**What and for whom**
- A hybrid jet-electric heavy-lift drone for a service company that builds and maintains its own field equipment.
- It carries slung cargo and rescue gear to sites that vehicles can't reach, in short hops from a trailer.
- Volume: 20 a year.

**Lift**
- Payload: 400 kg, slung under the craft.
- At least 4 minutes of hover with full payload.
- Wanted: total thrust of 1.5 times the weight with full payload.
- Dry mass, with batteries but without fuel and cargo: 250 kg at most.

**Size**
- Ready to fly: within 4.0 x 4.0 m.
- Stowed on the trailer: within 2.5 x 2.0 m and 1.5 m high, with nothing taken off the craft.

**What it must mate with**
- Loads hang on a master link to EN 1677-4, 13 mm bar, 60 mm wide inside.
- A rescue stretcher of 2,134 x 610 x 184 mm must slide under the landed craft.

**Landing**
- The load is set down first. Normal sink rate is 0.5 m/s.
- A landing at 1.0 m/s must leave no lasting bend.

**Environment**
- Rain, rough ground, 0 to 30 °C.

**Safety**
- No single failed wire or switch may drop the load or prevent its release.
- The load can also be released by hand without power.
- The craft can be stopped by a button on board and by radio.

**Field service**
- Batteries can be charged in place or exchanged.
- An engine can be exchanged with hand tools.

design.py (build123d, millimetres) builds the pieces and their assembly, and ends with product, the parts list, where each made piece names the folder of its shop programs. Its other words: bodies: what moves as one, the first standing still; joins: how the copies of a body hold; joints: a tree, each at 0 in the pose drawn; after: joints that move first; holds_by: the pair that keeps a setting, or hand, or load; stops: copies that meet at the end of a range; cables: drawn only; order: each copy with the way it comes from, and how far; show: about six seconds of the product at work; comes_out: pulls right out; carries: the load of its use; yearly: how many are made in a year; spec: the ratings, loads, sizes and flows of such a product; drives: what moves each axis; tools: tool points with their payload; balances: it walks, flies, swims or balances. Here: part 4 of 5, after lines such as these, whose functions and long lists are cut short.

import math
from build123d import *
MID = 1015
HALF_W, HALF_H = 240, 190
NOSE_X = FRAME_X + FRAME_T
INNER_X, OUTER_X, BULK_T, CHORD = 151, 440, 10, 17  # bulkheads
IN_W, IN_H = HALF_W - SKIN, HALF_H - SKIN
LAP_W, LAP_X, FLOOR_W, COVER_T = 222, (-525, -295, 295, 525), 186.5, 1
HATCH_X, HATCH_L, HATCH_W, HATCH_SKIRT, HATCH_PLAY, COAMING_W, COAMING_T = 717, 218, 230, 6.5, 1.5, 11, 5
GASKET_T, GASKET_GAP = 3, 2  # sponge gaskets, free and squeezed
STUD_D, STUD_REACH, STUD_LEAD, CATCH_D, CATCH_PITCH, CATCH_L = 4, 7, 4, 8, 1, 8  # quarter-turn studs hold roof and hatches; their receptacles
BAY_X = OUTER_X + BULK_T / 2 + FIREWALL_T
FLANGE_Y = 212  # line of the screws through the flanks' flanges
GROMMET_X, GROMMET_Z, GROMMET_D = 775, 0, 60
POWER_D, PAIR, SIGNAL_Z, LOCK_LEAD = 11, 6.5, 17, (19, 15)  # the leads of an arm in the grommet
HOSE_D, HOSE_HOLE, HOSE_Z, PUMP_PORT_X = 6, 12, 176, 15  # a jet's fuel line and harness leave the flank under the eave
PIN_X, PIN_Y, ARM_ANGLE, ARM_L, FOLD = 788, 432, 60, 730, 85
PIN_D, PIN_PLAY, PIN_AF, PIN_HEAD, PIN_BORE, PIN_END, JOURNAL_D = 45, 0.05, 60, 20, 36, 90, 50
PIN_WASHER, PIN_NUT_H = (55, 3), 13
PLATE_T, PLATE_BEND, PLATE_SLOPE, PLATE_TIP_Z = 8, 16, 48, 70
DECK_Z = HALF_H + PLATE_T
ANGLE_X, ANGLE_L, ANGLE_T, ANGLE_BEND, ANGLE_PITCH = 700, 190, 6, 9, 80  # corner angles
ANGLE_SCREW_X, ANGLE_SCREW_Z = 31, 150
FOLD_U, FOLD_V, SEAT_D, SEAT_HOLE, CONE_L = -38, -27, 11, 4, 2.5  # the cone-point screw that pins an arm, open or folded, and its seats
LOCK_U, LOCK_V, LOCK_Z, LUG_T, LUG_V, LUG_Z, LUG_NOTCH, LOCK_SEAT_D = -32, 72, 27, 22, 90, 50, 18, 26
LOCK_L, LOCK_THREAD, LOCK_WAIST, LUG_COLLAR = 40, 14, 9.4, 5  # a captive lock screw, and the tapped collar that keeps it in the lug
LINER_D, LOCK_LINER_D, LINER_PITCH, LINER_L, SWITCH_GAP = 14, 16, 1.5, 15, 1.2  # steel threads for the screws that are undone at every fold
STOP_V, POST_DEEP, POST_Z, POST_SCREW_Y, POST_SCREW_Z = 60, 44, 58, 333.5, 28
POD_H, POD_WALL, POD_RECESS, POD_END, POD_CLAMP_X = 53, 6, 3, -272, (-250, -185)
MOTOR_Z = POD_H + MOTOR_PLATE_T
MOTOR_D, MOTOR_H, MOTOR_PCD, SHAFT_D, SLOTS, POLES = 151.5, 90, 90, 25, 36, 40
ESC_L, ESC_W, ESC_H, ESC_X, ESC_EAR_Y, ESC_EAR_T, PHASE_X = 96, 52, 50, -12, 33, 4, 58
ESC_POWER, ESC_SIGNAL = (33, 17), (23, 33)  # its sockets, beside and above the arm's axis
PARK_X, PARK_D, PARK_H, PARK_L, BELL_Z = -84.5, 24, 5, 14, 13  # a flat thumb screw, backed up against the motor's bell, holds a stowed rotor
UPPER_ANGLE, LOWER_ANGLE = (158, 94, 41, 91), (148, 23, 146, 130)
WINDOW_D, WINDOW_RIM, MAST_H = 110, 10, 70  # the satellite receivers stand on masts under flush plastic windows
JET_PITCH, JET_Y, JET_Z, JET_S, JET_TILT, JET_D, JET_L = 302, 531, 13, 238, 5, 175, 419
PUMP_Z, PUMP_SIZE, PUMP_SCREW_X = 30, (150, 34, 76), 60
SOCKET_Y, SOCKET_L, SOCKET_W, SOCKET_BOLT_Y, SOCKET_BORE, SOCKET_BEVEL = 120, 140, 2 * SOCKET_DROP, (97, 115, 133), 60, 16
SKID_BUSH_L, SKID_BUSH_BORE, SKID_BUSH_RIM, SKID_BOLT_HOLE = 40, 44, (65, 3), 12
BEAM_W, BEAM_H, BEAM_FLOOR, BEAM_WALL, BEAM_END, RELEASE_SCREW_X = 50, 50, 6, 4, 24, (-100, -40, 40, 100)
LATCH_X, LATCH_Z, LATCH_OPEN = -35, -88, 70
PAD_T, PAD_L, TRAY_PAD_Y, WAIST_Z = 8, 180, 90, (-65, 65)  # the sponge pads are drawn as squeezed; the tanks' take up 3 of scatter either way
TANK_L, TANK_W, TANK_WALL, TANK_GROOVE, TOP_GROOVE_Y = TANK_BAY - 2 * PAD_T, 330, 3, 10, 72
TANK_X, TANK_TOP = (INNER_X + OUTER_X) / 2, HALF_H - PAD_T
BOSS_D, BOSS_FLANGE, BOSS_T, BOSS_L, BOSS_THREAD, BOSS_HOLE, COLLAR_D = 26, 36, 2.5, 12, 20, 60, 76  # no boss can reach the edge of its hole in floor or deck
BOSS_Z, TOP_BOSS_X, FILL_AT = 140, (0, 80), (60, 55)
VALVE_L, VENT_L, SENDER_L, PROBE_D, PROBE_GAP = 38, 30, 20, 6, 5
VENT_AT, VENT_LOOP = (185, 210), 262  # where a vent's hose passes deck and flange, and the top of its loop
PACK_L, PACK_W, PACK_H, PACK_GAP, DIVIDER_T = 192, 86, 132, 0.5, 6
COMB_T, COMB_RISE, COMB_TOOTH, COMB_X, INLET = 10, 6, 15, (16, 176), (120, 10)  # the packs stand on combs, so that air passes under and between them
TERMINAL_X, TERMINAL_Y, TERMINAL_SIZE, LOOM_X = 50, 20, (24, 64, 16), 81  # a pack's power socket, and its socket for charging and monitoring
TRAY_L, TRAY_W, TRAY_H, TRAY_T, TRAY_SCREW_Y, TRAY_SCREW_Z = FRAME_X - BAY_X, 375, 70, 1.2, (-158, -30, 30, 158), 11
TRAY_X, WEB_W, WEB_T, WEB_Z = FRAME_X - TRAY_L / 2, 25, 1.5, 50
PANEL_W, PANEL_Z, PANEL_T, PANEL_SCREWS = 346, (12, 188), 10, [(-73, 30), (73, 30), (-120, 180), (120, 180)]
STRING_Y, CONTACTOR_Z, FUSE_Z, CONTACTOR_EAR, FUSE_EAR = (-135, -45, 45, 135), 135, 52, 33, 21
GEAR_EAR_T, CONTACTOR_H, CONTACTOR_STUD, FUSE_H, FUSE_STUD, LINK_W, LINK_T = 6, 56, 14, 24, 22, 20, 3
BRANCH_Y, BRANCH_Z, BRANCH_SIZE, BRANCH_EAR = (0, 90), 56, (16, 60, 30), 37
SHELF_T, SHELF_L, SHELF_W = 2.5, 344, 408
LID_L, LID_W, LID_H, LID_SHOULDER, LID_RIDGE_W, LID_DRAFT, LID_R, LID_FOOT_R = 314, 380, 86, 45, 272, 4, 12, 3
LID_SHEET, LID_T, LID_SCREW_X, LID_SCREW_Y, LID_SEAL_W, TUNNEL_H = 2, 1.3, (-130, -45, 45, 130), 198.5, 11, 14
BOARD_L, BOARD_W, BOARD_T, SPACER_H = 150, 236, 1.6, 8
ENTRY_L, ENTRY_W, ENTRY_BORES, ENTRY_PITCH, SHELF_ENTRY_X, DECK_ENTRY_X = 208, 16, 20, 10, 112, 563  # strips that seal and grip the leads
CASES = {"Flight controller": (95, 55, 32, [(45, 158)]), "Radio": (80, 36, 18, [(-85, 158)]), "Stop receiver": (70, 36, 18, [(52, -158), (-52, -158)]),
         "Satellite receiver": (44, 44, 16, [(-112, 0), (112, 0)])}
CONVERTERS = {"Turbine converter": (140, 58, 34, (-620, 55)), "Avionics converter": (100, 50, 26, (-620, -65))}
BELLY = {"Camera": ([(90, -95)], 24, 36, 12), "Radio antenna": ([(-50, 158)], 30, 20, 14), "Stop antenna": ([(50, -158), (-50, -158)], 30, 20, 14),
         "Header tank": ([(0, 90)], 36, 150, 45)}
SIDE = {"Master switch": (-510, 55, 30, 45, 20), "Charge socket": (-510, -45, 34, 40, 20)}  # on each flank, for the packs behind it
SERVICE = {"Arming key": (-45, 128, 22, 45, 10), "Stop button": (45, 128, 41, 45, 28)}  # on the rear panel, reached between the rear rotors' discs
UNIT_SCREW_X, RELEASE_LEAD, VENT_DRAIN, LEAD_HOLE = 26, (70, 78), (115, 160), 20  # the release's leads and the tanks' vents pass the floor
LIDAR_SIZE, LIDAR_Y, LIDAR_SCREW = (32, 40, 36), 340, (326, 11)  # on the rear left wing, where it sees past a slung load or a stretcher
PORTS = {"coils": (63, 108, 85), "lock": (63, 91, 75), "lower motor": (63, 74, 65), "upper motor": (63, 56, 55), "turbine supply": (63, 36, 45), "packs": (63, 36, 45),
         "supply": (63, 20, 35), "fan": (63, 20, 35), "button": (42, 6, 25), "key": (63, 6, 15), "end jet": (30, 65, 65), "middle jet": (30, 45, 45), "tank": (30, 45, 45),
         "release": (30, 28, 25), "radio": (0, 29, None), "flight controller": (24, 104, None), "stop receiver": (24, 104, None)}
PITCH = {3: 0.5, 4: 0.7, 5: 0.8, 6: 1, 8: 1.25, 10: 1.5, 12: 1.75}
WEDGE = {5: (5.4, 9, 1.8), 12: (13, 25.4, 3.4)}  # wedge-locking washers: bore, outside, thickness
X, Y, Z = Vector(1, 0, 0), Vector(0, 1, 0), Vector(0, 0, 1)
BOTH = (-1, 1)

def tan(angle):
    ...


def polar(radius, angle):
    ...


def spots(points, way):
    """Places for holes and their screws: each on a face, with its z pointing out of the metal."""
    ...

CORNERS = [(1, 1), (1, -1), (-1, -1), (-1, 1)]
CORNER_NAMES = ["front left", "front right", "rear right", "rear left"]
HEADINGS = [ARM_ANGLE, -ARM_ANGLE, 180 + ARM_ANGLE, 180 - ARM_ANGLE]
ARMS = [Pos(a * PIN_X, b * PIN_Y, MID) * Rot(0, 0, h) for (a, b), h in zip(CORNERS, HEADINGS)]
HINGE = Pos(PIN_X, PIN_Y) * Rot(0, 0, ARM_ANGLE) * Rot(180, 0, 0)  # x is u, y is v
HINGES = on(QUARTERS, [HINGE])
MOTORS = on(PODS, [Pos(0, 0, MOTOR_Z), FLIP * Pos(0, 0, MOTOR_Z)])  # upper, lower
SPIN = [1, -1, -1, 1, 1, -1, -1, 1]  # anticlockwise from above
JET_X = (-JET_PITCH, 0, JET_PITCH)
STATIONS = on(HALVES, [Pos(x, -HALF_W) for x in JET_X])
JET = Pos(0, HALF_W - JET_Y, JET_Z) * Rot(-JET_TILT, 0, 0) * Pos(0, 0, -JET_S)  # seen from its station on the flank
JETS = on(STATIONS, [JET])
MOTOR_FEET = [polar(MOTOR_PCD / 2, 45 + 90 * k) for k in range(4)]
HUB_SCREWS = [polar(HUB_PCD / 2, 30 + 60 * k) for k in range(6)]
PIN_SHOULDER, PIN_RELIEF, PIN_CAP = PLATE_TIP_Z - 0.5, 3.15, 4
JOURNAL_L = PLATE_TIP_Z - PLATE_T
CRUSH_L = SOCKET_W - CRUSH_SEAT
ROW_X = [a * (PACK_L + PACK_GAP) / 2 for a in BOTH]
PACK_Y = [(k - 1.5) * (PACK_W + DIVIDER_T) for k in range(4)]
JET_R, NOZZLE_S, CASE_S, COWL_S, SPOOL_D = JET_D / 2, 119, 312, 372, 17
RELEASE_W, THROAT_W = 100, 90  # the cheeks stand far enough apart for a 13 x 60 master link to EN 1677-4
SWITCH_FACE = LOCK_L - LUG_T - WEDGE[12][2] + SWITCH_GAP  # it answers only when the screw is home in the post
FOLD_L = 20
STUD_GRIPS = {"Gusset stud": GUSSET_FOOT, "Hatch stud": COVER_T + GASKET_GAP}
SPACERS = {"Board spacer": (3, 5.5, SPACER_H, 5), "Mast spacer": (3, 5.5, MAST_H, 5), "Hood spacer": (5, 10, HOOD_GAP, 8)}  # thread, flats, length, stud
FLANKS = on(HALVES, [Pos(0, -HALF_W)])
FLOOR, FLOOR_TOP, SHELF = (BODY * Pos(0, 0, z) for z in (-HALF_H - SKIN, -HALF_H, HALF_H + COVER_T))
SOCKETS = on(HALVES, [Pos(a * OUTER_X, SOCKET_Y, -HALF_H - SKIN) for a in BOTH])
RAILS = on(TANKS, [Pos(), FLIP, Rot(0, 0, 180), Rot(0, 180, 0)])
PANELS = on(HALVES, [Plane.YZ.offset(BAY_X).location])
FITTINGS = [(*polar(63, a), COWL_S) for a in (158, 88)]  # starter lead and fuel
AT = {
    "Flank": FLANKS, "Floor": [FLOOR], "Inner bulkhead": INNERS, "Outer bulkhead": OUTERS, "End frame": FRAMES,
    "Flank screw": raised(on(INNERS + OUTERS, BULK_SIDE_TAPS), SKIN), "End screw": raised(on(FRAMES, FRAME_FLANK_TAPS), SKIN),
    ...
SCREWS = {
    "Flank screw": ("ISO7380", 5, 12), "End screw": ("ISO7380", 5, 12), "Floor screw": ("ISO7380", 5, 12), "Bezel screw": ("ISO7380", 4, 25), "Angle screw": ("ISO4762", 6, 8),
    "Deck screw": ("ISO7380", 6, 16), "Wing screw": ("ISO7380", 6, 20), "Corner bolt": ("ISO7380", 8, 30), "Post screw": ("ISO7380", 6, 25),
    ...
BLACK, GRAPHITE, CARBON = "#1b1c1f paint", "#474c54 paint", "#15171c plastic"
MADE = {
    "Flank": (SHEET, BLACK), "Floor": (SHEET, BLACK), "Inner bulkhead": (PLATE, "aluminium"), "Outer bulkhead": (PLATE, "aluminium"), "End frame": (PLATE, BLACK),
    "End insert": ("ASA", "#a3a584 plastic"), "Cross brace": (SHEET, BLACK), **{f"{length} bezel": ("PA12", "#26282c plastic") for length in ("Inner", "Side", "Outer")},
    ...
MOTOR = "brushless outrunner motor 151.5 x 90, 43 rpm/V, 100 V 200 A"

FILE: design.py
TURBOJET = "turbojet engine 175 x 419, 492 N, with 28 V starter motor"
RELEASE = "electric cargo release actuator 500 kg, with two trip coils 12 V 2 A and a hand lever"


def tapped(d, places, depth, pitch=None, male=False):
    return [{"male": male, "d": d, "pitch": pitch or PITCH[d], "from": list(p.position), "to": list((p * Pos(0, 0, -depth)).position)} for p in places]


def bought(name, grams, finish, material="aluminium", **more):
    return {"bought": name, "grams": grams, "finish": finish, "material": material, **more}


UNIT_THREADS = tapped(4, spots([(a * UNIT_SCREW_X, 0, 0) for a in BOTH], -Z), 10)
FITTING_THREAD = tapped(BOSS_THREAD, [Pos()], BOSS_L, 1.5, True)
BLACK_SCREWS = ("Flank screw", "End screw", "Floor screw", "Pump screw", "Unit screw", "Lap screw", "Post screw", "Saddle screw", "Socket bolt")  # steel of class 10.9; the others are stainless
PIECES = {
    **{name: {"folder": name.lower().replace(" ", "_"), "material": material, "finish": finish} for name, (material, finish) in MADE.items()},
    **{name: {"bought": f"{head} M{d}x{length}", "finish": "blackened steel" if name in BLACK_SCREWS else "stainless steel"} for name, (head, d, length) in SCREWS.items()},
    "Roof screw": {"bought": "TAPPING 2.9x9.5", "finish": "stainless steel"},
    "Corner nut": {"bought": "ISO7040 M8", "finish": "stainless steel"}, "Link nut": {"bought": "ISO7040 M8"},
    "Flange nut": {"bought": "CLINCH M4"}, "Cowl insert": {"bought": "INSERT M4x6"},
    **{name: bought(f"captive quarter-turn stud 4 with sealing washer, grip {grip}", 2, "stainless steel", "stainless steel",
                    threads=tapped(STUD_D, [Pos(0, 0, -grip)], STUD_REACH, STUD_LEAD, True)) for name, grip in STUD_GRIPS.items()},
    "Stud receptacle": bought("thread-in quarter-turn receptacle 4, M8x1 x 8", 2, "stainless steel", "stainless steel",
                              threads=tapped(STUD_D, [Pos(0, 0, CATCH_L)], CATCH_L, STUD_LEAD) + tapped(CATCH_D, [Pos(0, 0, CATCH_L)], CATCH_L, CATCH_PITCH, True)),
    "Seam sealant": bought("polysulphide sealant, laid as a bead", 20, "black rubber", "rubber"),
    "Bay fan": bought("fan 92 x 92 x 38 with ribbed frame, 28 V 36 W, IP68", 250, "black plastic", "PA6"),
    "Pin nut": bought("self-locking slotted nut M45x1.5 with nylon insert", 130, "blackened steel", "steel", threads=tapped(PIN_D, [Pos(0, 0, PIN_NUT_H)], PIN_NUT_H, 1.5)),
    "Pin washer": bought("support ring DIN 988 45x55x3", 18, "stainless steel", "stainless steel"),
    **{name: bought(f"wedge-locking washer M{d}, {WEDGE[d][1]} outside", grams, "stainless steel", "stainless steel")
       for name, d, grams in (("Hub washer", 5, 0.5), ("Lock washer", 12, 9))},
    # Two lock screws at 87 N m keep the lug shut up to 1,350 N m of the arm's bending
    "Lock screw": bought("captive socket screw M12x40 with waisted shank, class 10.9, zinc flake", 46, "zinc steel", "steel",
                         threads=tapped(12, [Pos(0, 0, LOCK_THREAD - LOCK_L)], LOCK_THREAD, male=True)),
    "Fold screw": bought("socket screw M10x20 with 90 degree cone point and nylon locking patch", 24, "stainless steel", "stainless steel",
                         threads=tapped(10, [Pos()], FOLD_L - CONE_L, male=True)),
    "Park screw": bought("flat knurled thumb screw DIN 653 M6x14, nylon", 3, "black plastic", "PA6", threads=tapped(6, [Pos()], PARK_L, male=True)),
    **{name: bought(f"solid steel thread insert M{d} in M{outside}x1.5, {length} long", grams, "steel", "steel",
                    threads=tapped(d, [Pos(0, 0, length)], length) + tapped(outside, [Pos(0, 0, length)], length, LINER_PITCH, True))
       for name, d, outside, length, grams in (("Lock insert", 12, LOCK_LINER_D, LINER_L, 9), ("Fold insert", 10, LINER_D, PLATE_T, 4))},
    "Post dowel": bought("coiled spring pin ISO 8748 10x24", 9, "blackened steel", "steel"),
    "Lifting eye": bought("eye bolt DIN 580 M8x28", 58, "stainless steel", "stainless steel", threads=tapped(8, [Pos()], 28, male=True)),
    "Grommet": bought("EPDM split multi-cable grommet for a 60 hole, 8 gripping bores", 18, "black rubber", "rubber EPDM"),
    "Floor grommet": bought("EPDM grommet for a 20 hole, 6 bore", 2, "black rubber", "rubber EPDM"),
    "Hose grommet": bought("EPDM push-in grommet for a 12 hole, 6 gripping bore", 1, "black rubber", "rubber EPDM"),
    "Deck grommet": bought("NBR push-in grommet for a 12 hole in 1 sheet, 6 gripping bore", 1, "black rubber", "rubber NBR"),
    "Cover entry": bought("NBR split cable entry strip 214 x 16 x 11, 20 membranes", 40, "black rubber", "rubber NBR"),
    **{name: bought(f"NBR split cable entry grommet for a {ENTRY_L} x {ENTRY_W} slot in {t} sheet, {ENTRY_BORES} membranes", 20, "black rubber", "rubber NBR")
       for name, t in (("Deck entry", COVER_T), ("Shelf entry", SHELF_T))},
    "Skid bush": bought("flanged rubber bush 44 x 60 x 40, 70 Shore A", 64, "black rubber", "rubber NR"),
    "Arm tube": bought("carbon fibre tube 100 x 94, cut and slotted by its maker", 810, CARBON, "carbon fibre"),
    "Motor base": bought(MOTOR, 560, BLACK, threads=tapped(6, spots(MOTOR_FEET, -Z), 11)), "Stator core": bought(MOTOR, 1120, "steel", "steel"),
    "Stator winding": bought(MOTOR, 680, "copper", "copper"), "Motor bearing": bought(MOTOR, 80, "steel", "steel"), "Magnet ring": bought(MOTOR, 430, "nickel", "steel"),
    "Motor bell": bought(MOTOR, 650, "#26262a paint", threads=tapped(5, spots([(x, y, MOTOR_H) for x, y in HUB_SCREWS], Z), 14)),
    "Motor controller": bought("fan-cooled field-oriented motor controller 100 V 200 A, PWM and CAN, IP55", 380, "#30343a paint"),
    "Anticlockwise rotor": bought("carbon propeller 47 x 18 inch, anticlockwise", 420, "#1f2940 plastic", "carbon fibre"),
    "Clockwise rotor": bought("carbon propeller 47 x 18 inch, clockwise", 420, "#1f2940 plastic", "carbon fibre"),
    "Jet case": bought(TURBOJET, 760, "#d3d5d2 paint", "stainless steel"), "Jet cowl": bought(TURBOJET, 540, "#bcc0d2 paint"),
    "Jet nozzle": bought(TURBOJET, 430, "#8c8074 paint", "stainless steel"), "Jet starter": bought(TURBOJET, 170, "aluminium"),
    "Jet diffuser": bought(TURBOJET, 560, "aluminium"), "Jet combustor": bought(TURBOJET, 620, "#6d5f55 paint", "stainless steel"),
    "Jet guide vanes": bought(TURBOJET, 390, "stainless steel", "stainless steel"), "Jet spool": bought(TURBOJET, 1050, "steel", "steel"),
    "Jet bearing": bought(TURBOJET, 35, "steel", "steel"), "Jet fitting": bought(TURBOJET, 5, "#1e8fd0 plastic"),
    "Band clamp": bought("stainless bolted band clamp 175-187 x 20", 95, "stainless steel", "stainless steel", flexible=True),
    "Pump unit": bought("turbine control unit with fuel pump, 28 V 10 A", 330, "#b3261e paint",
                        threads=tapped(4, spots([(a * PUMP_SCREW_X, 0, 0) for a in BOTH], -Y), 10) + tapped(10, spots([(0, PUMP_SIZE[1] / 2, -PUMP_SIZE[2] / 2)], -Z), 10, 1)),
    "Fuel valve": bought("normally closed solenoid fuel valve 12 V 2 W", 60, "#2a62b0 paint", threads=tapped(10, [Pos(0, 0, 8)], 8, 1, True)),
    "Cargo release": bought(RELEASE, 2200, "#b9bca8 paint", threads=tapped(8, spots([(x, 0, 0) for x in RELEASE_SCREW_X], Z), 20)),
    "Load beam": bought(RELEASE, 330, "stainless steel", "stainless steel"),
    "Tank boss": bought("spin-weld tank boss M20x1.5, HDPE", 5, "#e4dfcf plastic", "HDPE", threads=tapped(BOSS_THREAD, [Pos(0, 0, BOSS_T)], BOSS_L, 1.5)),
    "Tank valve": bought("normally closed solenoid fuel valve 12 V 3 W, 8 bore, M20x1.5", 130, "#2a62b0 paint", threads=FITTING_THREAD),
    "Vent valve": bought("upright fill-limiting roll-over vent valve with float, and relief at +0.1 and -0.02 bar, M20x1.5", 35, "black plastic", "PA6", threads=FITTING_THREAD),
    "Level sender": bought("top-mounted fuel level sender with straight probe, 30 to 240 ohm, M20x1.5", 80, "black plastic", threads=FITTING_THREAD),
    "Fuel coupling": bought("dry-break fuelling coupling with dust cap, M20x1.5", 55, "#b3261e paint", threads=FITTING_THREAD),
    **{name: bought(f"self-adhesive NBR sponge strip 14 x 12, {length} long", grams, "black rubber", "foam")
       for name, length, grams in (("Tank pad", PAD_L, 5), ("Deck pad", 45, 1.3), ("Rail pad", 60, 1.7))},
    "Boss collar": bought("self-adhesive NBR sponge ring 36 x 76 x 12", 7, "black rubber", "foam"),
    "Tray pad": bought("self-adhesive sponge rubber strip 22 x 8", 3, "black rubber", "foam"),
    "Header tank": bought("header tank with air trap 0.4 l and screw-on fuel filter, 2 inlets and 6 outlets", 300, "#d9c98f plastic", "PA6", threads=UNIT_THREADS),
    "Height sensor": bought("lidar height sensor 5 V 1 W", 50, "black plastic", "PC"),
    "Camera": bought("camera 5 V 2 W", 60, "black plastic", "PC", threads=UNIT_THREADS),
    "Arming key": bought("two-pole key switch 24 V 6 A, flange mounted", 60, "nickel", threads=UNIT_THREADS),
    "Stop button": bought("two-pole latching emergency stop button 24 V 6 A, positive opening, flange mounted", 70, "#c0281e plastic", "PA6", threads=UNIT_THREADS),
    "Master switch": bought("two-pole lockable isolator switch 125 V DC 20 A, flange mounted", 80, "#c0281e plastic", "PA6", threads=UNIT_THREADS),
    "Charge socket": bought("touch-proof 19-pole charging socket 13 A with cap, flange mounted", 70, "black plastic", threads=UNIT_THREADS),
    "Radio antenna": bought("low-profile antenna 2.4 GHz, flange mounted", 30, "black plastic", "PC", threads=UNIT_THREADS),
    "Stop antenna": bought("low-profile antenna 868 MHz, flange mounted", 30, "black plastic", "PC", threads=UNIT_THREADS),
    "Battery pack": bought("lithium-ion battery pack 12S 44.4 V 27 Ah 200 A with isolated CAN monitor, and protection that cuts off only the charge port", 4380, "#23324f plastic", "lithium-ion"),
    "Battery strap": bought("webbing strap 25 with cam buckle", 45, "#c8641e plastic", "fabric", flexible=True),
    "Contactor": bought("sealed contactor 120 V 250 A with pre-charge, coil 12 V 2 W", 320, "black plastic", "PA6", threads=tapped(8, [Pos(0, -CONTACTOR_STUD, CONTACTOR_H + 14)], 14, male=True)),
    "Fuse": bought("fuse 125 V 200 A in a stud holder", 80, "#d8d4c8 plastic", "PA6", threads=tapped(8, [Pos(0, FUSE_STUD, FUSE_H + 14)], 14, male=True)),
    "Branch fuse": bought("fuse 125 V 15 A in a covered holder", 30, "#d8d4c8 plastic", "PA6"),
    "Flight controller": bought("flight controller 5 V 5 W with two supply inputs, two CAN ports, three damped inertial units and two barometers", 180, "#e2641b plastic"),
    **{name: bought(text, grams, "#30343a paint", threads=tapped(4, spots([(a * (CONVERTERS[name][0] / 2 - 10), 0, 0) for a in BOTH], -Z), 10))
       for name, text, grams in (("Avionics converter", "isolated DC converter 100 V to 12 V 8 A", 160),
                                 ("Turbine converter", "isolated DC converter 100 V to 28 V 30 A with ORing diode", 420))},
    "Radio": bought("video and telemetry radio 12 V 10 W", 70, "black plastic"),
    "Stop receiver": bought("two-channel radio stop receiver 12 V 1 W, with two normally open force-guided 6 A relays in series", 50, "#d9b01c plastic", "ABS"),
    "Satellite receiver": bought("satellite receiver with compass 5 V 0.5 W", 45, "black plastic", "ABS"),
    "Lock switch": bought("inductive proximity switch M8x1, 12 V PNP, 2 mm", 14, "nickel", "brass",
                          threads=tapped(8, [Pos(0, 0, -SWITCH_FACE)], POST_DEEP + 8 - SWITCH_FACE, 1, True)),
    **{name: bought(f"hexagon spacer M{d}x{length}, male and female", grams, finish, material,
                    threads=tapped(d, [Pos()], stud, male=True) + tapped(d, [Pos(0, 0, length)], stud + 1))
       for (name, (d, _, length, stud)), (grams, finish, material) in zip(SPACERS.items(), [(2, "brass", "brass"), (15, "brass", "brass"), (7, "white plastic", "PA6")])},
}
PIECES["Hinge pin"]["threads"] = tapped(PIN_D, [Pos(0, 0, -PIN_SHOULDER - PIN_RELIEF)], PIN_END - PIN_SHOULDER - PIN_RELIEF, 1.5, True)


def copies(names, k=0, of=1):
    """The copies of these pieces that belong to the k-th of so many like assemblies."""
    names = [names] if isinstance(names, str) else names
    return [f"{name}-{i + 1}" for name in names for i in range(k * len(AT[name]) // of, (k + 1) * len(AT[name]) // of)]


def direction(place, way=Z):
    return [round(v, 5) + 0.0 for v in (place * Pos(way)).position - place.position]


def point(place, *p):
    return [round(v, 2) for v in (place * Pos(*p)).position]


def put(name, way=Z, travel=60, k=0, of=1, **more):
    """Steps that bring the copies of a piece in, each from that direction of its own."""
    steps = {}
    for copy in copies(name, k, of):
        steps.setdefault(tuple(direction(AT[name][int(copy.rpartition("-")[2]) - 1], way)), []).append(copy)
    return [{"put": names, "from": list(way), "travel": travel, **more} for way, names in steps.items()]


def drive_in(name, k=0, of=1):
    return put(name, Z, SCREWS[name][2] + 1, k, of)


def reach_in(name, out, across, way=Z):
    """Steps for pieces that sit under a flange: they are lowered in the open, moved across and then home."""
    steps = {}
    for copy, place in zip(copies(name), AT[name]):
        steps.setdefault((*direction(place, way * out), -math.copysign(across, place.position.Y)), []).append(copy)
    return [{"put": names, "path": [list(move[:3]), [0, move[3], 0], [0, 0, 2 * HALF_H + 20]]} for move, names in steps.items()]


def group(name, steps, way, travel):
    return [{"group": name, "steps": steps}, {"put": ["@" + name], "from": way, "travel": travel}]


MOTOR_FIXED, MOTOR_TURNING = ["Motor base", "Stator core", "Stator winding", "Motor bearing"], ["Motor bell", "Magnet ring"]
JET_FIXED = ["Jet case", "Jet cowl", "Jet nozzle", "Jet starter", "Jet diffuser", "Jet combustor", "Jet guide vanes", "Jet bearing", "Jet fitting"]
ARM_PIECES = ["Root sleeve", "Hinge bush", "Arm tube", "Tube key", "Pod", "Air baffle", "Clamp screw", "Motor plate", "Plate screw", "Motor screw",
              "Motor controller", "Controller screw", *MOTOR_FIXED]
ARM_NAMES = [f"{corner} arm" for corner in CORNER_NAMES]
FOLD_NAMES = [f"{corner} fold" for corner in CORNER_NAMES]
ROTOR_NAMES = [f"{corner} {level} rotor" for corner in CORNER_NAMES for level in ("upper", "lower")]
LOCK_NAMES = [f"{corner} lock {n}" for corner in CORNER_NAMES for n in (1, 2)]
PIN_NAMES = [f"{corner} fold screw" for corner in CORNER_NAMES]
PARK_NAMES = [name.replace("rotor", "park screw") for name in ROTOR_NAMES]
SPOOL_NAMES = [f"spool {n + 1}" for n in range(len(JETS))]
PROPS = [f"{'Anticlockwise' if way > 0 else 'Clockwise'} rotor-{SPIN[:k + 1].count(way)}" for k, way in enumerate(SPIN)]

# How far a lock screw turns until it is out of the post, a fold screw until it is out of the ear, and a park screw until it meets the bell
UNLOCKED, UNPINNED, PARKED = 360 * (LOCK_THREAD + 1.5) / PITCH[12], 360 * (CONE_L + 2) / PITCH[10], 360 * (BELL_Z - PARK_H) / PITCH[6]
NESTED = [154, 154, 158, 160] * 2  # the headings at which the blades pass each other and the jets by 20 mm with all four arms stowed


def parked(headings, fold=0):
    """How far each rotor turns from where it stands until its blades have that heading, on an arm folded so far."""
    return [way * (heading - (UPPER_ANGLE, LOWER_ANGLE)[k % 2][k // 2]) % 180 - way * math.prod(CORNERS[k // 2]) * fold
            for k, (way, heading) in enumerate(zip(SPIN, headings))]


def slid_in(name, place):
    """A pack is lowered through the hatch beside the middle. Those of the inner row slide under the switchgear, those of the outer row pass over them."""
    x, y, _ = place.position
    moves = [[0, 0, COMB_TOOTH + 2 if abs(x) < TRAY_X else PACK_H + 20], [math.copysign(HATCH_X - 6, x) - x, 0, 0], [0, math.copysign(PACK_Y[2], y) - y, 0], [0, 0, 400]]
    return {"put": [name], "path": [[round(v, 2) for v in move] for move in moves if any(abs(v) > 0.01 for v in move)]}


IN_LINE = parked([h for h in HEADINGS for _ in BOTH])

ORDER = [
    {"put": ["Floor-1"]}, *put("Floor grommet", Z, 15), *put("Cargo beam"), *put("Inner bulkhead", X), *drive_in("Beam screw"),
    *put("Outer bulkhead"), *put("Firewall", X), *put("End frame", X), *put("Tank rail", Y, 70),
    *[{"put": [name], "path": [direction(place, Z * 15), [0, math.copysign(2 * HALF_W, place.position.Y), 0]]} for name, place in zip(copies("Rail screw"), AT["Rail screw"])],
    *put("Rail pad", X, 20),
    *[step for k in range(2) for step in group(f"flank {k + 1}", [
        {"put": copies("Flank", k, 2)}, *put("Grommet", Z, 15, k, 2), *put("Hose grommet", Z, 15, k, 2), *put("Flange nut", Z, 5, k, 2),
        *[step for name in (*SIDE, *CONVERTERS) for step in put(name, Z, 30, k, 2)], *drive_in("Unit screw", k, 2),
        *put("Pump unit", Y, 40, k, 2), *drive_in("Pump screw", k, 2), *put("Fuel valve", -Z, 12, k, 2)], direction(FLANKS[k], -Y), 80)],
    *drive_in("Flank screw"), *drive_in("Floor screw"), *drive_in("Lap screw", 0, 2), *reach_in("End screw", 13, 100),
    *[{"put": [name], "path": [[0, 0, math.copysign(45, MID - place.position.Z)], direction(place, Y * (CHORD + 2)), [-math.copysign(30, place.position.X), 0, 0],
                               direction(place, Y * 50), [0, 0, 2 * HALF_H]]}
      for name, place in zip(copies("Bracket yoke"), AT["Bracket yoke"])],
    *[step for k in range(6) for step in group(f"jet mount {k + 1}", [
        {"put": copies("Jet bracket", k, 6)}, *put("Jet saddle", -Y, 30, k, 6), *drive_in("Saddle screw", k, 6)], direction(STATIONS[k], -Y), 60)],
    *drive_in("Bracket screw"),
    *put("Corner angle", -Y, 70), *drive_in("Angle screw"), *put("Battery tray", Z, 400), *drive_in("Tray screw"), *put("Tray pad", -X, 20), *put("Pack divider", Z, 80),
    *put("Lock post", -Y, 40), *drive_in("Post screw"), *put("Post dowel", Z, 25), *put("Lock insert", Z, LINER_L + 1), *put("Lock switch", -Z, 30),
    *put("Height sensor", X, 20), *drive_in("Sensor screw"),
    *put("Hinge plate"), *put("Mirrored hinge plate", -Z), *drive_in("Deck screw"), *drive_in("Wing screw"), *put("Fold insert", Z, PLATE_T + 1),
    *put("Stud receptacle", Z, CATCH_L + 1, 0, 2),
    *put("Lifting eye", Z, 30), *drive_in("Corner bolt"), *reach_in("Corner nut", 100, 100),
    *[step for k in range(2) for step in group(f"skid {k + 1}", [{"put": copies("Skid", k, 2)}, *[
        step for m in (2 * k, 2 * k + 1) for step in group(f"socket {m + 1}", [{"put": copies("Skid socket", m, 4)}, *put("Skid bush", Z, SKID_BUSH_L + 1, m, 4)],
                                                           direction(SOCKETS[m], -Y), SOCKET_L + 15)]], [0, 0, -1], 60)],
    *put("Crush sleeve", Z, CRUSH_L + 1), *drive_in("Socket bolt"),
    {"put": ["Cargo release-1", "Load beam-1"], "from": [0, 0, -1], "travel": 60}, *drive_in("Release screw"),
    *[step for name in BELLY for step in put(name, Z, 50)], *drive_in("Belly screw"),
    *put("Tank pad", X, 20),
    *[step for k in range(2) for step in group(f"tank {k + 1}", [{"put": copies("Tank", k, 2)}, *put("Tank boss", Z, BOSS_L, k, 2)], [0, 0, 1], 400)],
    *[{"put": [copy], "path": [direction(place, Z * 70), [0, 0, HALF_H]]} for copy, place in zip(copies("Tank valve"), AT["Tank valve"])],
    *put("Vent valve", Z, 60), *put("Level sender", Z, 2 * HALF_H), *put("Fuel coupling", Z, 50),
    *[step for k in range(2) for step in group(f"switchgear {k + 1}", [
        {"put": copies("Power panel", k, 2)}, *put("Contactor", Z, 20, k, 2), *put("Fuse", Z, 20, k, 2), *drive_in("Switchgear screw", k, 2),
        *put("Copper link", Z, 20, k, 2), *put("Link nut", Z, 15, k, 2)], direction(PANELS[k]), 20)],
    *put("Panel screw", Z, 110), *put("Branch fuse", Z, 80), *put("Branch screw", Z, 80), *put("Hood spacer", Z, 80), *put("Switchgear hood", Z, 100), *drive_in("Hood screw"),
    *[step for k in range(2) for step in group(f"deck {k + 1}", [
        {"put": copies("Deck", k, 2)}, *put("Coaming", Z, 20, k, 2), *drive_in("Coaming screw", k, 2), *put("Stud receptacle", Z, CATCH_L + 1, k + 2, 4),
        *put("Deck entry", Z, 10, k, 2), *put("Deck pad", X, 10, k, 2), *put("Boss collar", -Z, 10, k, 2)], [0, 0, 1], 60)],
    *drive_in("Cover screw"), *drive_in("Lap screw", 1, 2), *put("Deck grommet", Z, 15),
    *group("avionics", [{"put": ["Avionics shelf-1"]}, *put("Shelf entry", Z, 10), *put("Board spacer", Z, 8), *put("Mast spacer", Z, 8), *put("Hub board"), *drive_in("Board screw"),
                        *[step for name in CASES for step in put(name)], *drive_in("Case screw")], [0, 0, 1], 60),
    *drive_in("Shelf screw"), *[{"put": [name], "in_place": "poured"} for name in copies("Seam sealant")],
    *put("Cover gasket", Z, 10), *put("Cover entry", Z, 20), *put("Avionics cover", Z, LID_H + 10), *drive_in("Lid screw"),
    *[{"put": copies([*JET_FIXED, "Jet spool"], k, 6), "from": direction(JETS[k], -Y), "travel": 100} for k in range(6)],
    *[{"put": [name], "in_place": "opened"} for name in copies("Band clamp")],
    *[step for k in range(4) for step in group(ARM_NAMES[k], [
        {"put": copies("Root sleeve", k, 4)}, *put("Hinge bush", Z, 15, k, 4), *put("Hinge journal", Z, JOURNAL_L, k, 4), *put("Arm tube", X, 120, k, 4),
        *put("Pod", X, 170, k, 4), *put("Tube key", -Z, 25, k, 4), *drive_in("Clamp screw", k, 4), *put("Air baffle", Z, 2 * POD_H, k, 4),
        *[step for m in (2 * k, 2 * k + 1) for step in group(f"drive {m + 1}", [
            {"put": copies("Motor plate", m, 8)}, *put("Park screw", Z, PARK_L + 1, m, 8), {"put": copies(MOTOR_FIXED + MOTOR_TURNING, m, 8), "from": direction(MOTORS[m]), "travel": 30},
            *drive_in("Motor screw", m, 8), *put("Motor controller", Z, 30, m, 8), *drive_in("Controller screw", m, 8)], direction(MOTORS[m]), 60)],
        *drive_in("Plate screw", k, 4)], direction(ARMS[k], X), 130)],
    *put("Hinge pin", Z, 170), *put("Pin washer", Z, 25), *put("Pin nut", Z, 20),
    *[{"put": copies(name, k, 4), "path": [direction(HINGES[k], X * 70), direction(HINGES[k], Y * 200)]} for name in ("Lock washer", "Lock screw") for k in range(4)],
    *put("Fold screw", Z, FOLD_L),
    *group("rear panel", [{"put": ["Service panel-1"]}, *[step for name in SERVICE for step in put(name, Z, 30)], *drive_in("Service screw")], [-1, 0, 0], 60),
    *put("End insert", X), *put("Cross brace", X), *put("Inner bezel", X), *put("Side bezel", X), *put("Outer bezel", X), *drive_in("Bezel screw"),
    *[slid_in(*pack) for pack in sorted(zip(copies("Battery pack"), AT["Battery pack"]), key=lambda p: (round(abs(p[1].position.X)), -abs(p[1].position.Y)))],
    *[{"put": [name], "in_place": "threaded"} for name in copies("Battery strap")],
    *[step for k in range(2) for step in group(f"hatch {k + 1}", [
        {"put": copies("Battery hatch", k, 2)}, *put("Hatch gasket", -Z, 10, k, 2),
        *group(f"cowl {k + 1}", [{"put": copies("Fan cowl", k, 2)}, *put("Cowl insert", Z, 7, k, 2)], [0, 0, 1], 20),
        *put("Bay fan", -Z, 20, k, 2), *drive_in("Fan screw", k, 2)], [0, 0, 1], 60)],
    *put("Hatch stud", Z, 12),
    *[{"put": [name], "from": direction(m), "travel": 30} for name, m in zip(PROPS, MOTORS)], *put("Rotor washer", Z, 15), *put("Hub washer", Z, 15), *drive_in("Rotor screw"),
    *group("roof", [{"put": ["Roof-1"]}, *put("Roof window", -Z), *[step for side in ("Left", "Right") for length in ("high", "low") for step in put(f"{side} {length} gusset", -Z)],
                    *put("Roof screw", Z, 11)], [0, 0, 1], 120),
    *put("Gusset stud", Z, 12),
]


# ---------------------------------------------------------------- cables and fuel lines: heights from the plane of the arms
CABLE_BEND, LANE_Y = 4, 198  # bend radius in diameters; the leads to an arm keep to the flank, so that the packs lift out between them
LEAD, RED, BLUE, FUEL = "black rubber", "#b3261e plastic", "#23324f plastic", "#3a3d42 plastic"
PACK_TOP, SHELF_Z, PANEL_X = TRAY_T + COMB_RISE + PACK_H - HALF_H, HALF_H + COVER_T + SHELF_T, BAY_X + PANEL_T
SOCKET_Z, BOARD_Z = PACK_TOP + TERMINAL_SIZE[2], SHELF_Z + SPACER_H + BOARD_T
TUNNEL_Z, OVER_DECK, SENDER_BORE, LIDAR_BORE = SHELF_Z + GASKET_GAP + TUNNEL_H / 2, 222, 5, 95
SOCKET_X, LOOM_AT = ([TRAY_X + x - math.copysign(at, x) for x in ROW_X] for at in (TERMINAL_X, LOOM_X))  # in the inner and the outer row
PUMP_Y, PAST_PIN, SLACK = IN_W - PUMP_SIZE[1] / 2, 38, [(130, -30), (210, 30), (290, -30), (370, 30), (450, -30), (510, 0)]


def stretch(body, d, corners, a=1, b=1):
    """Points along a cable's straights and bends; a and b mirror it to the rear and to the right."""
    corners = [Vector(a * x, b * y, z + MID) for x, y, z in corners]
    points = [(corners[0], corners[1] - corners[0])]
    for before, corner, after in zip(corners, corners[1:], corners[2:]):
        into, out = (corner - before).normalized(), (after - corner).normalized()
        half = into.get_angle(out) / 2
        if half > 0.1:
            back = CABLE_BEND * d * tan(half)
            points += [(corner - into * back, into), *[(corner + (out - into).normalized() * back * tan(half / 2), into + out)] * (half > 20), (corner + out * back, out)]
    points.append((corners[-1], corners[-1] - corners[-2]))
    return [[body, [round(v, 2) for v in p], [round(v, 4) for v in way.normalized()]]
            for k, (p, way) in enumerate(points) if k == 0 or (p - points[k - 1][0]).length > 0.05]


def cable(d, finish, corners, a=1, b=1, body="body"):
    return {"d": d, "finish": finish, "through": stretch(body, d, corners, a, b)}


def on_arm(u, v, z):
    return tuple((HINGE * Pos(u, v, -z)).position)


def into_arm(k, d, corners, aside, z, *onward):
    """A cable that leaves by the grommet, passes outside the hinge pin, and snakes down the tube with the slack that folding draws out."""
    x, v = GROMMET_X + aside, PAST_PIN + aside
    knee = PIN_Y + ((x - PIN_X) * polar(1, ARM_ANGLE)[1] - v) / polar(1, ARM_ANGLE)[0]
    return {"d": d, "finish": LEAD, "through": stretch("body", d, [*corners, (x, HALF_W - 25, z), (x, knee, z), on_arm(-60, v, z)], *CORNERS[k])
            + stretch(ARM_NAMES[k], d, [on_arm(-10, v, z), on_arm(15, v, z), *[on_arm(u, aside + swing, z) for u, swing in SLACK], *onward], *CORNERS[k])}


def to_controller(v, z, u=580):
    return on_arm(u, v, z), on_arm(ARM_L + ESC_X - ESC_L / 2, v, z)


def through_cover(bore):
    """The corners of a lead that passes a tunnel of the avionics cover, and rises over the tank's fittings."""
    return [(138, bore, TUNNEL_Z), (195, bore, TUNNEL_Z), (240, bore, OVER_DECK)]


def through_deck(port, z, *onward):
    """The corners of a lead from a socket of the hub board over a deck, and down through its entry to that height."""
    x, y, bore = PORTS[port]
    return [(x, y, BOARD_Z), (x, y, 246), (108, bore, 246), *through_cover(bore), (DECK_ENTRY_X, bore, OVER_DECK), (DECK_ENTRY_X, bore, z), *onward]


def through_shelf(port, z, *onward):
    x, y, bore = PORTS[port]
    return [(x, y, BOARD_Z), (x, y, 233), (SHELF_ENTRY_X, bore, 233), (SHELF_ENTRY_X, bore, z), *onward]


def arm_cables(k):
    (a, b), cables = CORNERS[k], []
    for c, level, y in zip((1, -1), ("upper", "lower"), STRING_Y[2:]):
        z, stud, arch = c * PAIR, CONTACTOR_Z + CONTACTOR_STUD, SOCKET_Z + CABLE_BEND * POWER_D
        lug, fuse, plus, link = PANEL_X + CONTACTOR_H + 6, PANEL_X + FUSE_H + 5, y + TERMINAL_Y, y - TERMINAL_Y
        cables += [
            cable(POWER_D, RED, [(SOCKET_X[0] - TERMINAL_SIZE[0] / 2, plus, SOCKET_Z - 7), (fuse, plus, SOCKET_Z - 7), (fuse, y, FUSE_Z - FUSE_STUD - 7)], a, b),
            cable(POWER_D, BLUE, [(SOCKET_X[0], link, SOCKET_Z), (SOCKET_X[0], link, arch), (SOCKET_X[1], link, arch), (SOCKET_X[1], link, SOCKET_Z)], a, b),
            into_arm(k, POWER_D, [(lug, y + 6, stud - 5), (lug, y + 30, stud - 24), (lug, y + 30, z - 4 - 4 * c), (600 + 20 * c, LANE_Y, z), (GROMMET_X - PAIR, LANE_Y - 8, z)],
                     -PAIR, z, *to_controller(-ESC_POWER[0], c * ESC_POWER[1])),
            into_arm(k, POWER_D, [(SOCKET_X[1], plus, SOCKET_Z), (SOCKET_X[1] + 12, plus, z + 8), (GROMMET_X + PAIR, 175 - 15 * c, z)], PAIR, z, *to_controller(ESC_POWER[0], c * ESC_POWER[1])),
            into_arm(k, 5, through_deck(f"{level} motor", 100 - 10 * c, *[(x, LANE_Y - 8 - 4 * c, SIGNAL_Z + 2) for x in (630 + 15 * c, GROMMET_X + c * PAIR)]), c * PAIR, SIGNAL_Z,
                     on_arm(555, c * PAIR, SIGNAL_Z), *to_controller(ESC_SIGNAL[0] * c, c * ESC_SIGNAL[1], 605)),
            *[cable(6, LEAD, [on_arm(ARM_L + ESC_X + ESC_L / 2, v, c * 34), on_arm(ARM_L + PHASE_X + 2, v, c * 34), on_arm(ARM_L + PHASE_X + 2, v, c * MOTOR_Z)], a, b, ARM_NAMES[k])
              for v in (-8, 0, 8)]]
    tail, eye, bore, coil = LOCK_U - POST_DEEP - 8, Vector(ANGLE_X, FLANGE_Y, DECK_Z + 9.7), GROMMET_X + LOCK_LEAD[0], PANEL_X + 34 + 6 * b
    return [*cables,
            # Both lock switches in series
            cable(3, LEAD, through_deck("lock", 125, (640, LANE_Y - 15, 32), (bore, LANE_Y - 15, 32), (bore, HALF_W - 25, LOCK_LEAD[1]), (bore, HALF_W + 15, LOCK_LEAD[1]),
                                        on_arm(tail - 30, LOCK_V, LOCK_Z), on_arm(tail, LOCK_V, LOCK_Z)), a, b),
            cable(3, LEAD, [on_arm(u, LOCK_V, c * LOCK_Z) for u, c in ((tail, 1), (tail - 14, 1), (tail - 14, -1), (tail, -1))], a, b),
            # A coil lead holds one motor of each arm
            cable(4, LEAD, through_deck("coils", 150, (545, 182, CONTACTOR_Z), (coil, 182, CONTACTOR_Z), (coil, STRING_Y[3] + 27, CONTACTOR_Z)), a, b),
            cable(4, LEAD, [(coil, y, z) for y, z in ((STRING_Y[3], CONTACTOR_Z + 27), (STRING_Y[3], 179), (STRING_Y[1], 179), (STRING_Y[1], CONTACTOR_Z + 27))], a, b),
            cable(7, LEAD, through_shelf("end jet", 90, (125, 190, PUMP_Z), (185, 190, PUMP_Z), (JET_PITCH - PUMP_SIZE[0] / 2 - 4, PUMP_Y, PUMP_Z)), a, b),
            # The wire lanyard from the lifting eye
            cable(3, "stainless steel", [eye, eye + Vector(-3, 35, 0), (682, 305, 185), (672, 322, 135), (ANGLE_X - ANGLE_SCREW_X, 275, ANGLE_SCREW_Z),
                                         (ANGLE_X - ANGLE_SCREW_X, HALF_W + 4, ANGLE_SCREW_Z)], a, b)]


def jet_cables(k):
    """Fuel line and harness climb inside the flank, leave by grommets under the eave and drop to the engine."""
    way, x = (1, -1)[k // 3], JET_X[k % 3]
    on_jet = lambda *p: tuple((Pos(x, -HALF_W) * JET * Pos(*p)).position)
    out = lambda at: [(at, -PUMP_Y, PUMP_Z + PUMP_SIZE[2] / 2 + 4), (at, -PUMP_Y, 95), (at, -206, 130), (at, -206, HOSE_Z), (at, -285, HOSE_Z)]
    (sx, sy, _), (fx, fy, _) = FITTINGS
    valve = PUMP_Z - PUMP_SIZE[2] / 2
    return [cable(HOSE_D, FUEL, [*out(x - PUMP_PORT_X), (x - 22, -375, 138), on_jet(fx, fy + 45, COWL_S + 8), on_jet(fx, fy + 6, COWL_S + 8)], way, way),
            cable(HOSE_D, LEAD, [*out(x + PUMP_PORT_X), (x - 2, -380, 112), on_jet(0, JET_R + 30, CASE_S + 22), on_jet(0, JET_R - 1, CASE_S + 22)], way, way),
            cable(3, LEAD, [on_jet(sx, sy, COWL_S + 15), on_jet(sx, sy, JET_L - 18), on_jet(sx / 2, sy / 2, JET_L + 16), on_jet(0, 0, JET_L + 16), on_jet(0, 0, JET_L)], way, way),
            cable(3, LEAD, [(x + 13, -PUMP_Y, valve - 55), (x + 35, -PUMP_Y, valve - 55), (x + 35, -PUMP_Y, valve)], way, way)]


def fuel_feed(x, b):
    """From the foot of the header tank to a fuel valve."""
    a, foot = x / JET_PITCH, PUMP_Z - PUMP_SIZE[2] / 2 - 86
    [(_, middle)], *_ = BELLY["Header tank"]
    lane = [(a * 24, middle + b * 24, -150), (a * 60, middle + b * 58, -150)] if x else [(0, middle + b * 34, -128), (0, middle + b * 60, -128)]
    if b < 0:
        lane = [lane[0], (a * 60, middle - 50, -128), (a * 60, -140, -128)] if x else [lane[0], (0, -170, -128)]
    return cable(HOSE_D, FUEL, [*lane, *[(a * 90, b * 180, -135), (x - a * 60, b * 180, -135)] * bool(x), (x, b * PUMP_Y, -135), (x, b * PUMP_Y, foot)])


def tank_lines(a):
    """A tank's pickup, whose float shuts it when it runs dry, its line to the header, its vent, and the leads of its valve and its sender.
    The vent's hose rises in a loop above the fuel, so that it can't siphon, and then only falls."""
    face, top, sump, ([(_, header)], _, high, _) = TANK_X - TANK_L / 2 - BOSS_T, TANK_TOP + BOSS_T, TANK_WALL - HALF_H, BELLY["Header tank"]
    inside, (vent, sender), (x, y, _) = face + BOSS_L + 8, (TANK_X + x for x in TOP_BOSS_X), PORTS["tank"]
    return [cable(12, FUEL, [(inside, 0, BOSS_Z), (240, 0, BOSS_Z), (240, -70, sump + 9), (TANK_X + 10, -70, sump + 9)], a, a),
            cable(18, FUEL, [(TANK_X + 10, -70, sump + 9), (TANK_X + 55, -70, sump + 9)], a, a),
            cable(12, FUEL, [(face - VALVE_L, 0, BOSS_Z), (60, 0, BOSS_Z), (18, header, 30), (18, header, high - HALF_H)], a),
            cable(HOSE_D, FUEL, [(vent, 0, top + VENT_L), (vent, 0, VENT_LOOP), (VENT_AT[0], 150, VENT_LOOP), (*VENT_AT, 215), (*VENT_AT, -20), (*VENT_DRAIN, -80),
                                 (*VENT_DRAIN, -HALF_H - 15)], a, a),
            cable(4, LEAD, through_shelf("tank", BOSS_Z, (face - 20, 14, BOSS_Z)), a, -a),
            cable(3, LEAD, [(x - 7, y, BOARD_Z), (x - 7, y, 256), (108, SENDER_BORE, 256), *through_cover(SENDER_BORE), (sender - 40, SENDER_BORE, OVER_DECK),
                            (sender, 0, OVER_DECK), (sender, 0, top + SENDER_L)], a, -a)]


def bay_cables(a):
    """Two strings feed the bay's converters from ahead of their motor fuses, through branch fuses and the master switch; a loom charges and watches the packs."""
    (x, z, _, deep, _), (_, charge, _, socket, _) = SIDE.values()
    (long, _, high, (middle, level)), (short, wide, _, (_, low)) = CONVERTERS.values()
    tap, stud, run, top, wall = PANEL_X + FUSE_H + 4, FUSE_Z - FUSE_STUD, PANEL_X + 15, PACK_TOP + 10, IN_W - 14
    cables = []
    for k, (y, lane, end, at) in enumerate(zip(STRING_Y[2:], BRANCH_Y, (short, long), (low, level))):
        cables += [cable(4, RED, [(tap, y - 7, stud), (tap, lane + BRANCH_SIZE[0] / 2, stud + 16)], a, a),
                   cable(4, RED, [(run, lane, BRANCH_Z - BRANCH_SIZE[1] / 2), (run, lane, -8 + 6 * k), (run, 205 + 12 * k, -8 + 6 * k), (-x - 6, 205 + 12 * k, -8 + 6 * k), (-x - 6, 205 + 12 * k, z - 17)], a, a),
                   cable(4, LEAD, [(SOCKET_X[1] + TERMINAL_SIZE[0] / 2, y + 28, SOCKET_Z - 6), (725 + 8 * k, y + 28, SOCKET_Z - 6), (725 + 8 * k, wall, -25), (725 + 8 * k, wall, at), (end / 2 - middle, wall, at)], a, a)]
    for row in LOOM_AT:
        cables += [cable(7, LEAD, [(row, y + 8, top), (row, y + 8, top + 28), (row, after - 8, top + 28), (row, after - 8, top)], a) for y, after in zip(PACK_Y, PACK_Y[1:])]
        cables.append(cable(7, LEAD, [(row, PACK_Y[3] + 15, top - 5), (row, 190 + (row - LOOM_AT[0]) / 4, top - 5), (19 - x, IN_W - socket + 8 + (row - LOOM_AT[0]) / 4, charge)], a, a))
    return [*cables,
            cable(4, RED, [(19 - x, wall, z), (-middle - long / 2, wall, z)], a, a),
            cable(4, RED, [(19 - x, IN_W - deep + 20, z - 10), (545, IN_W - deep + 20, z - 10), (545, wall, low), (-middle - short / 2, wall, low)], a, a),
            cable(5, LEAD, through_deck("supply", 40, (570, 60, -14), (570, 190, -14), (585, wall, -18), (585, wall, low + wide / 2)), a, a),
            cable(7, RED, through_deck("turbine supply", level, (580, 165, level), (580, IN_W - high, level)), a, a),
            cable(4, LEAD, through_deck("packs", 25, (LOOM_AT[0], PACK_Y[2], 15), (LOOM_AT[0], PACK_Y[2], top)), a, -a),
            # The fan's lead hangs in a loop, so that the hatch lifts before it is unplugged
            cable(4, LEAD, through_deck("fan", 110, *[(x, PORTS["fan"][2], z) for x, z in ((615, 110), (615, 179), (646, 179))]), a, -a),
            # Each coil of the release has its own lead
            cable(HOSE_D, LEAD, through_shelf("release", 60, (*RELEASE_LEAD, -100), (*RELEASE_LEAD, -HALF_H - 30), (RELEASE_LEAD[0], RELEASE_W / 2, -HALF_H - 30)), a, a),
            cable(7, LEAD, through_shelf("middle jet", 70, (60, 150, PUMP_Z), (60, IN_W - PUMP_SIZE[1], PUMP_Z)), a, a)]


def avionics_cables():
    (_, _, tall, [(x, y)]), (_, _, low, [radio]), (_, _, _, [stop, _]), _ = CASES.values()
    lid, gps, lidar, level = SHELF_Z + low, SHELF_Z + MAST_H + 8, GROMMET_X - LOCK_LEAD[0], 208
    (px, py, _), (rx, ry, _) = PORTS["flight controller"], PORTS["radio"]

    def below(start, a, bore, name, k=0):  # low over the shelf, and down to a unit in the belly
        places, _, high, _ = BELLY[name]
        return cable(3, LEAD, [*[(*p, level) for p in start], *[(a * SHELF_ENTRY_X, bore, z) for z in (level, -10)], (*places[k], -100), (*places[k], high - HALF_H)])

    def to_panel(port, name, b, end, z):  # along the side of the rear bay, clear of the packs' way out
        at, high = -b * SERVICE[name][0] + 8, SERVICE[name][1] + 17
        return cable(4, LEAD, through_deck(port, z, (597, PORTS[port][2], z), (597, 150, z), (end, 150, z), (end, at, z), (end, at, high)), -1, b)

    return [*[cable(7, LEAD, [(a * px, py, BOARD_Z), (a * px, py, 256), (x + a * 15, y + 5, 256), (x + a * 15, y + 5, SHELF_Z + tall)]) for a in BOTH],
            *[cable(4, LEAD, [(a * px, -py, BOARD_Z), (a * px, -py, 240), (a * px, stop[1], 240), (a * px, stop[1], lid)]) for a in BOTH],
            *[cable(3, LEAD, [(x + a * 38, y - 12, SHELF_Z + tall), (x + a * 38, y - 12, gps), (a * 112, 50, gps), (a * 112, 22, gps)]) for a in BOTH],
            cable(4, LEAD, [(rx, ry, BOARD_Z), (rx, ry, 258), (radio[0], radio[1] - 10, 258), (radio[0], radio[1] - 10, lid)]),
            cable(3, LEAD, [(radio[0] + 40, y + 12, lid - 6), (x - 47.5, y + 12, lid - 6)]),
            below([(-SHELF_ENTRY_X, radio[1] - 18)], -1, 95, "Radio antenna"),
            below([(radio[0] - 15, radio[1] - 18), (radio[0] - 15, 110)], -1, 85, "Camera"),
            *[below([(a * (stop[0] + 25), stop[1] + 18), (a * (stop[0] + 25), -128)], a, -95, "Stop antenna", k) for k, a in enumerate((1, -1))],
            # Each stop loop has its own screened lead to its pole of the key, and another to its pole of the button
            *[to_panel(port, name, b, end, z) for port, name, end, z in (("key", "Arming key", 820, 164), ("button", "Stop button", 832, 176)) for b in BOTH],
            cable(3, LEAD, [(47.5 - x, y - 20, 218), (40, 128, 218), (105, 122, 218), *through_cover(LIDAR_BORE), (DECK_ENTRY_X, LIDAR_BORE, OVER_DECK), (DECK_ENTRY_X, LIDAR_BORE, 175),
                            (580, LANE_Y - 22, 150), (650, LANE_Y - 22, 28),
                            (lidar, LANE_Y - 22, 26), (lidar, HALF_W - 35, 26), (lidar, HALF_W - 15, LOCK_LEAD[1]), (lidar, 258, LOCK_LEAD[1]), (760, 268, 42), (815, 268, 42), (832, 272, 15),
                            (NOSE_X + 16, 272, 15), (NOSE_X + 16, LIDAR_Y - LIDAR_SIZE[1] / 2, 0)], -1)]


CABLES = [
    *[c for k in range(4) for c in arm_cables(k)], *[c for k in range(6) for c in jet_cables(k)], *[fuel_feed(x, b) for x in JET_X for b in BOTH],
    *[c for a in BOTH for c in tank_lines(a) + bay_cables(a)], *avionics_cables(),
]

product = {
    "name": "Hybrid jet-electric heavy-lift multirotor",
    "yearly": 20,
    "balances": True,
    "pieces": PIECES,
    "bodies": {
        "body": ["Floor-1"],
        **{name: copies(ARM_PIECES, k, 4) for k, name in enumerate(ARM_NAMES)},
        **{name: [*copies([*MOTOR_TURNING, "Rotor washer", "Hub washer", "Rotor screw"], k, 8), PROPS[k]] for k, name in enumerate(ROTOR_NAMES)},
        **{name: copies(["Lock screw", "Lock washer"], k, 8) for k, name in enumerate(LOCK_NAMES)},
        **{name: copies("Fold screw", k, 4) for k, name in enumerate(PIN_NAMES)},
        **{name: copies("Park screw", k, 8) for k, name in enumerate(PARK_NAMES)},
        **{name: copies("Jet spool", k, 6) for k, name in enumerate(SPOOL_NAMES)},
        "load beam": ["Load beam-1"],
    },
    "joins": [
        *[[pin, held, "press"] for k, post in enumerate((2, 1, 4, 3)) for pin in copies("Post dowel", k, 4) for held in (f"End frame-{k // 2 + 1}", f"Lock post-{post}")],
        *[[lid, "Roof-1", "glue"] for lid in copies("Roof window")],
        *[[ring, f"Flank-{k + 1}", "snap"] for k in range(2) for ring in copies(["Grommet", "Hose grommet"], k, 2)],
        *[[ring, "Floor-1", "snap"] for ring in copies("Floor grommet")], *[[strip, "Avionics shelf-1", "snap"] for strip in copies("Shelf entry")],
        *[[ring, f"Deck-{k + 1}", "snap"] for k in range(2) for ring in copies(["Deck entry", "Deck grommet"], k, 2)],
        *[[nut, f"{held}-{k + 1}", "press"] for nuts, held in (("Flange nut", "Flank"), ("Cowl insert", "Fan cowl")) for k in range(2) for nut in copies(nuts, k, 2)],
        # Coamings and cowls are bedded in sealant
        *[[f"{name}-{k + 1}", f"{held}-{k + 1}", "glue"] for name, held in (("Coaming", "Deck"), ("Fan cowl", "Battery hatch"), ("Hatch gasket", "Battery hatch")) for k in range(2)],
        *[[bead, deck, "glue"] for bead in copies("Seam sealant") for deck in copies("Deck")],
        *[[seal, "Avionics shelf-1", "glue"] for seal in copies(["Cover gasket", "Cover entry"])],
        *[[bush, held, "press"] for k, bush in enumerate(copies("Skid bush")) for held in (f"Skid socket-{k // 2 + 1}", f"Skid-{k // 4 + 1}")],
        *[[f"Air baffle-{k + 1}", f"Pod-{k + 1}", "glue"] for k in range(4)],
        *[[bush, f"Root sleeve-{k + 1}", "press"] for k in range(4) for bush in copies("Hinge bush", k, 4)],
        *[[f"{clamp}-{k + 1}", f"Arm tube-{k + 1}", "clamp"] for k in range(4) for clamp in ("Root sleeve", "Pod")],
        *[[band, held, "clamp"] for k, band in enumerate(copies("Band clamp")) for held in (f"Jet case-{k // 2 + 1}", f"Jet saddle-{k + 1}")],
        *[[boss, f"Tank-{k + 1}", "weld"] for k in range(2) for boss in copies("Tank boss", k, 2)],
        *[[pad, f"Deck-{k + 1}", "glue"] for k in range(2) for pad in copies(["Deck pad", "Boss collar"], k, 2)],
        *[[pad, rail, "glue"] for k, rail in enumerate(copies("Tank rail")) for pad in copies("Rail pad", k, len(RAILS))],
        *[[pad, bulkhead, "glue"] for k, bulkhead in enumerate(copies(["Inner bulkhead", "Outer bulkhead"])) for pad in copies("Tank pad", k, 4)],
        *[[pad, tray, "glue"] for k, tray in enumerate(copies("Battery tray")) for pad in copies(["Tray pad", "Pack divider"], k, 2)],
        # A strap is threaded through its tray and drawn tight over four packs by its buckle
        *[[strap, held, "tie"] for k, strap in enumerate(copies("Battery strap")) for held in (f"Battery tray-{k // 2 + 1}", *copies("Battery pack", k, 4)[::3])],
    ],

    "joints": [
        *[{"name": FOLD_NAMES[k], "type": "hinge", "on": "body", "moves": ARM_NAMES[k], "at": point(ARMS[k], 0, 0, 0), "axis": [0, 0, a * b], "range": [0, FOLD],
           "after": {PIN_NAMES[k]: UNPINNED, **{LOCK_NAMES[m]: UNLOCKED for m in (2 * k, 2 * k + 1)}, **{ROTOR_NAMES[m]: IN_LINE[m] for m in (2 * k, 2 * k + 1)}},
           "holds_by": [f"Fold screw-{k + 1}", f"Root sleeve-{k + 1}"]}
          for k, (a, b) in enumerate(CORNERS)],
        # A lock screw runs in the post's thread; once out of that, it hangs in the lug and goes with the arm
        *[{"name": name, "type": "screw", "on": "body", "moves": name, "at": point(AT["Lock screw"][k], 0, 0, 0), "axis": direction(AT["Lock screw"][k]),
           "pitch": PITCH[12], "range": [0, UNLOCKED], "comes_out": True} for k, name in enumerate(LOCK_NAMES)],
        *[{"name": name, "type": "screw", "on": "body", "moves": name, "at": point(AT["Fold screw"][k], 0, 0, 0), "axis": [0, 0, -1],
           "pitch": PITCH[10], "range": [0, 360 * FOLD_L / PITCH[10]], "comes_out": True} for k, name in enumerate(PIN_NAMES)],
        *[{"name": name, "type": "screw", "on": ARM_NAMES[k // 2], "moves": name, "at": point(AT["Park screw"][k], 0, 0, 0), "axis": direction(MOTORS[k]),
           "pitch": PITCH[6], "range": [0, PARKED]} for k, name in enumerate(PARK_NAMES)],
        *[{"name": name, "type": "hinge", "on": ARM_NAMES[k // 2], "moves": name, "at": point(MOTORS[k], 0, 0, MOTOR_H / 2), "axis": [0, 0, SPIN[k]]}
          for k, name in enumerate(ROTOR_NAMES)],
        *[{"name": name, "type": "hinge", "on": "body", "moves": name, "at": point(JETS[k], 0, 0, JET_S), "axis": direction(JETS[k])} for k, name in enumerate(SPOOL_NAMES)],
        {"name": "cargo latch", "type": "hinge", "on": "body", "moves": "load beam", "at": point(FLOOR, LATCH_X, 0, LATCH_Z), "axis": [0, 1, 0], "range": [0, LATCH_OPEN]},
    ],
    "stops": [{"joint": name, "at": angle, "between": [f"Root sleeve-{k + 1}", f"Lock post-{k + 1}"]} for k, name in enumerate(FOLD_NAMES) for angle in (0, FOLD)]
    + [{"joint": name, "at": PARKED, "between": [f"Park screw-{k + 1}", f"Motor bell-{k + 1}"]} for k, name in enumerate(PARK_NAMES)],
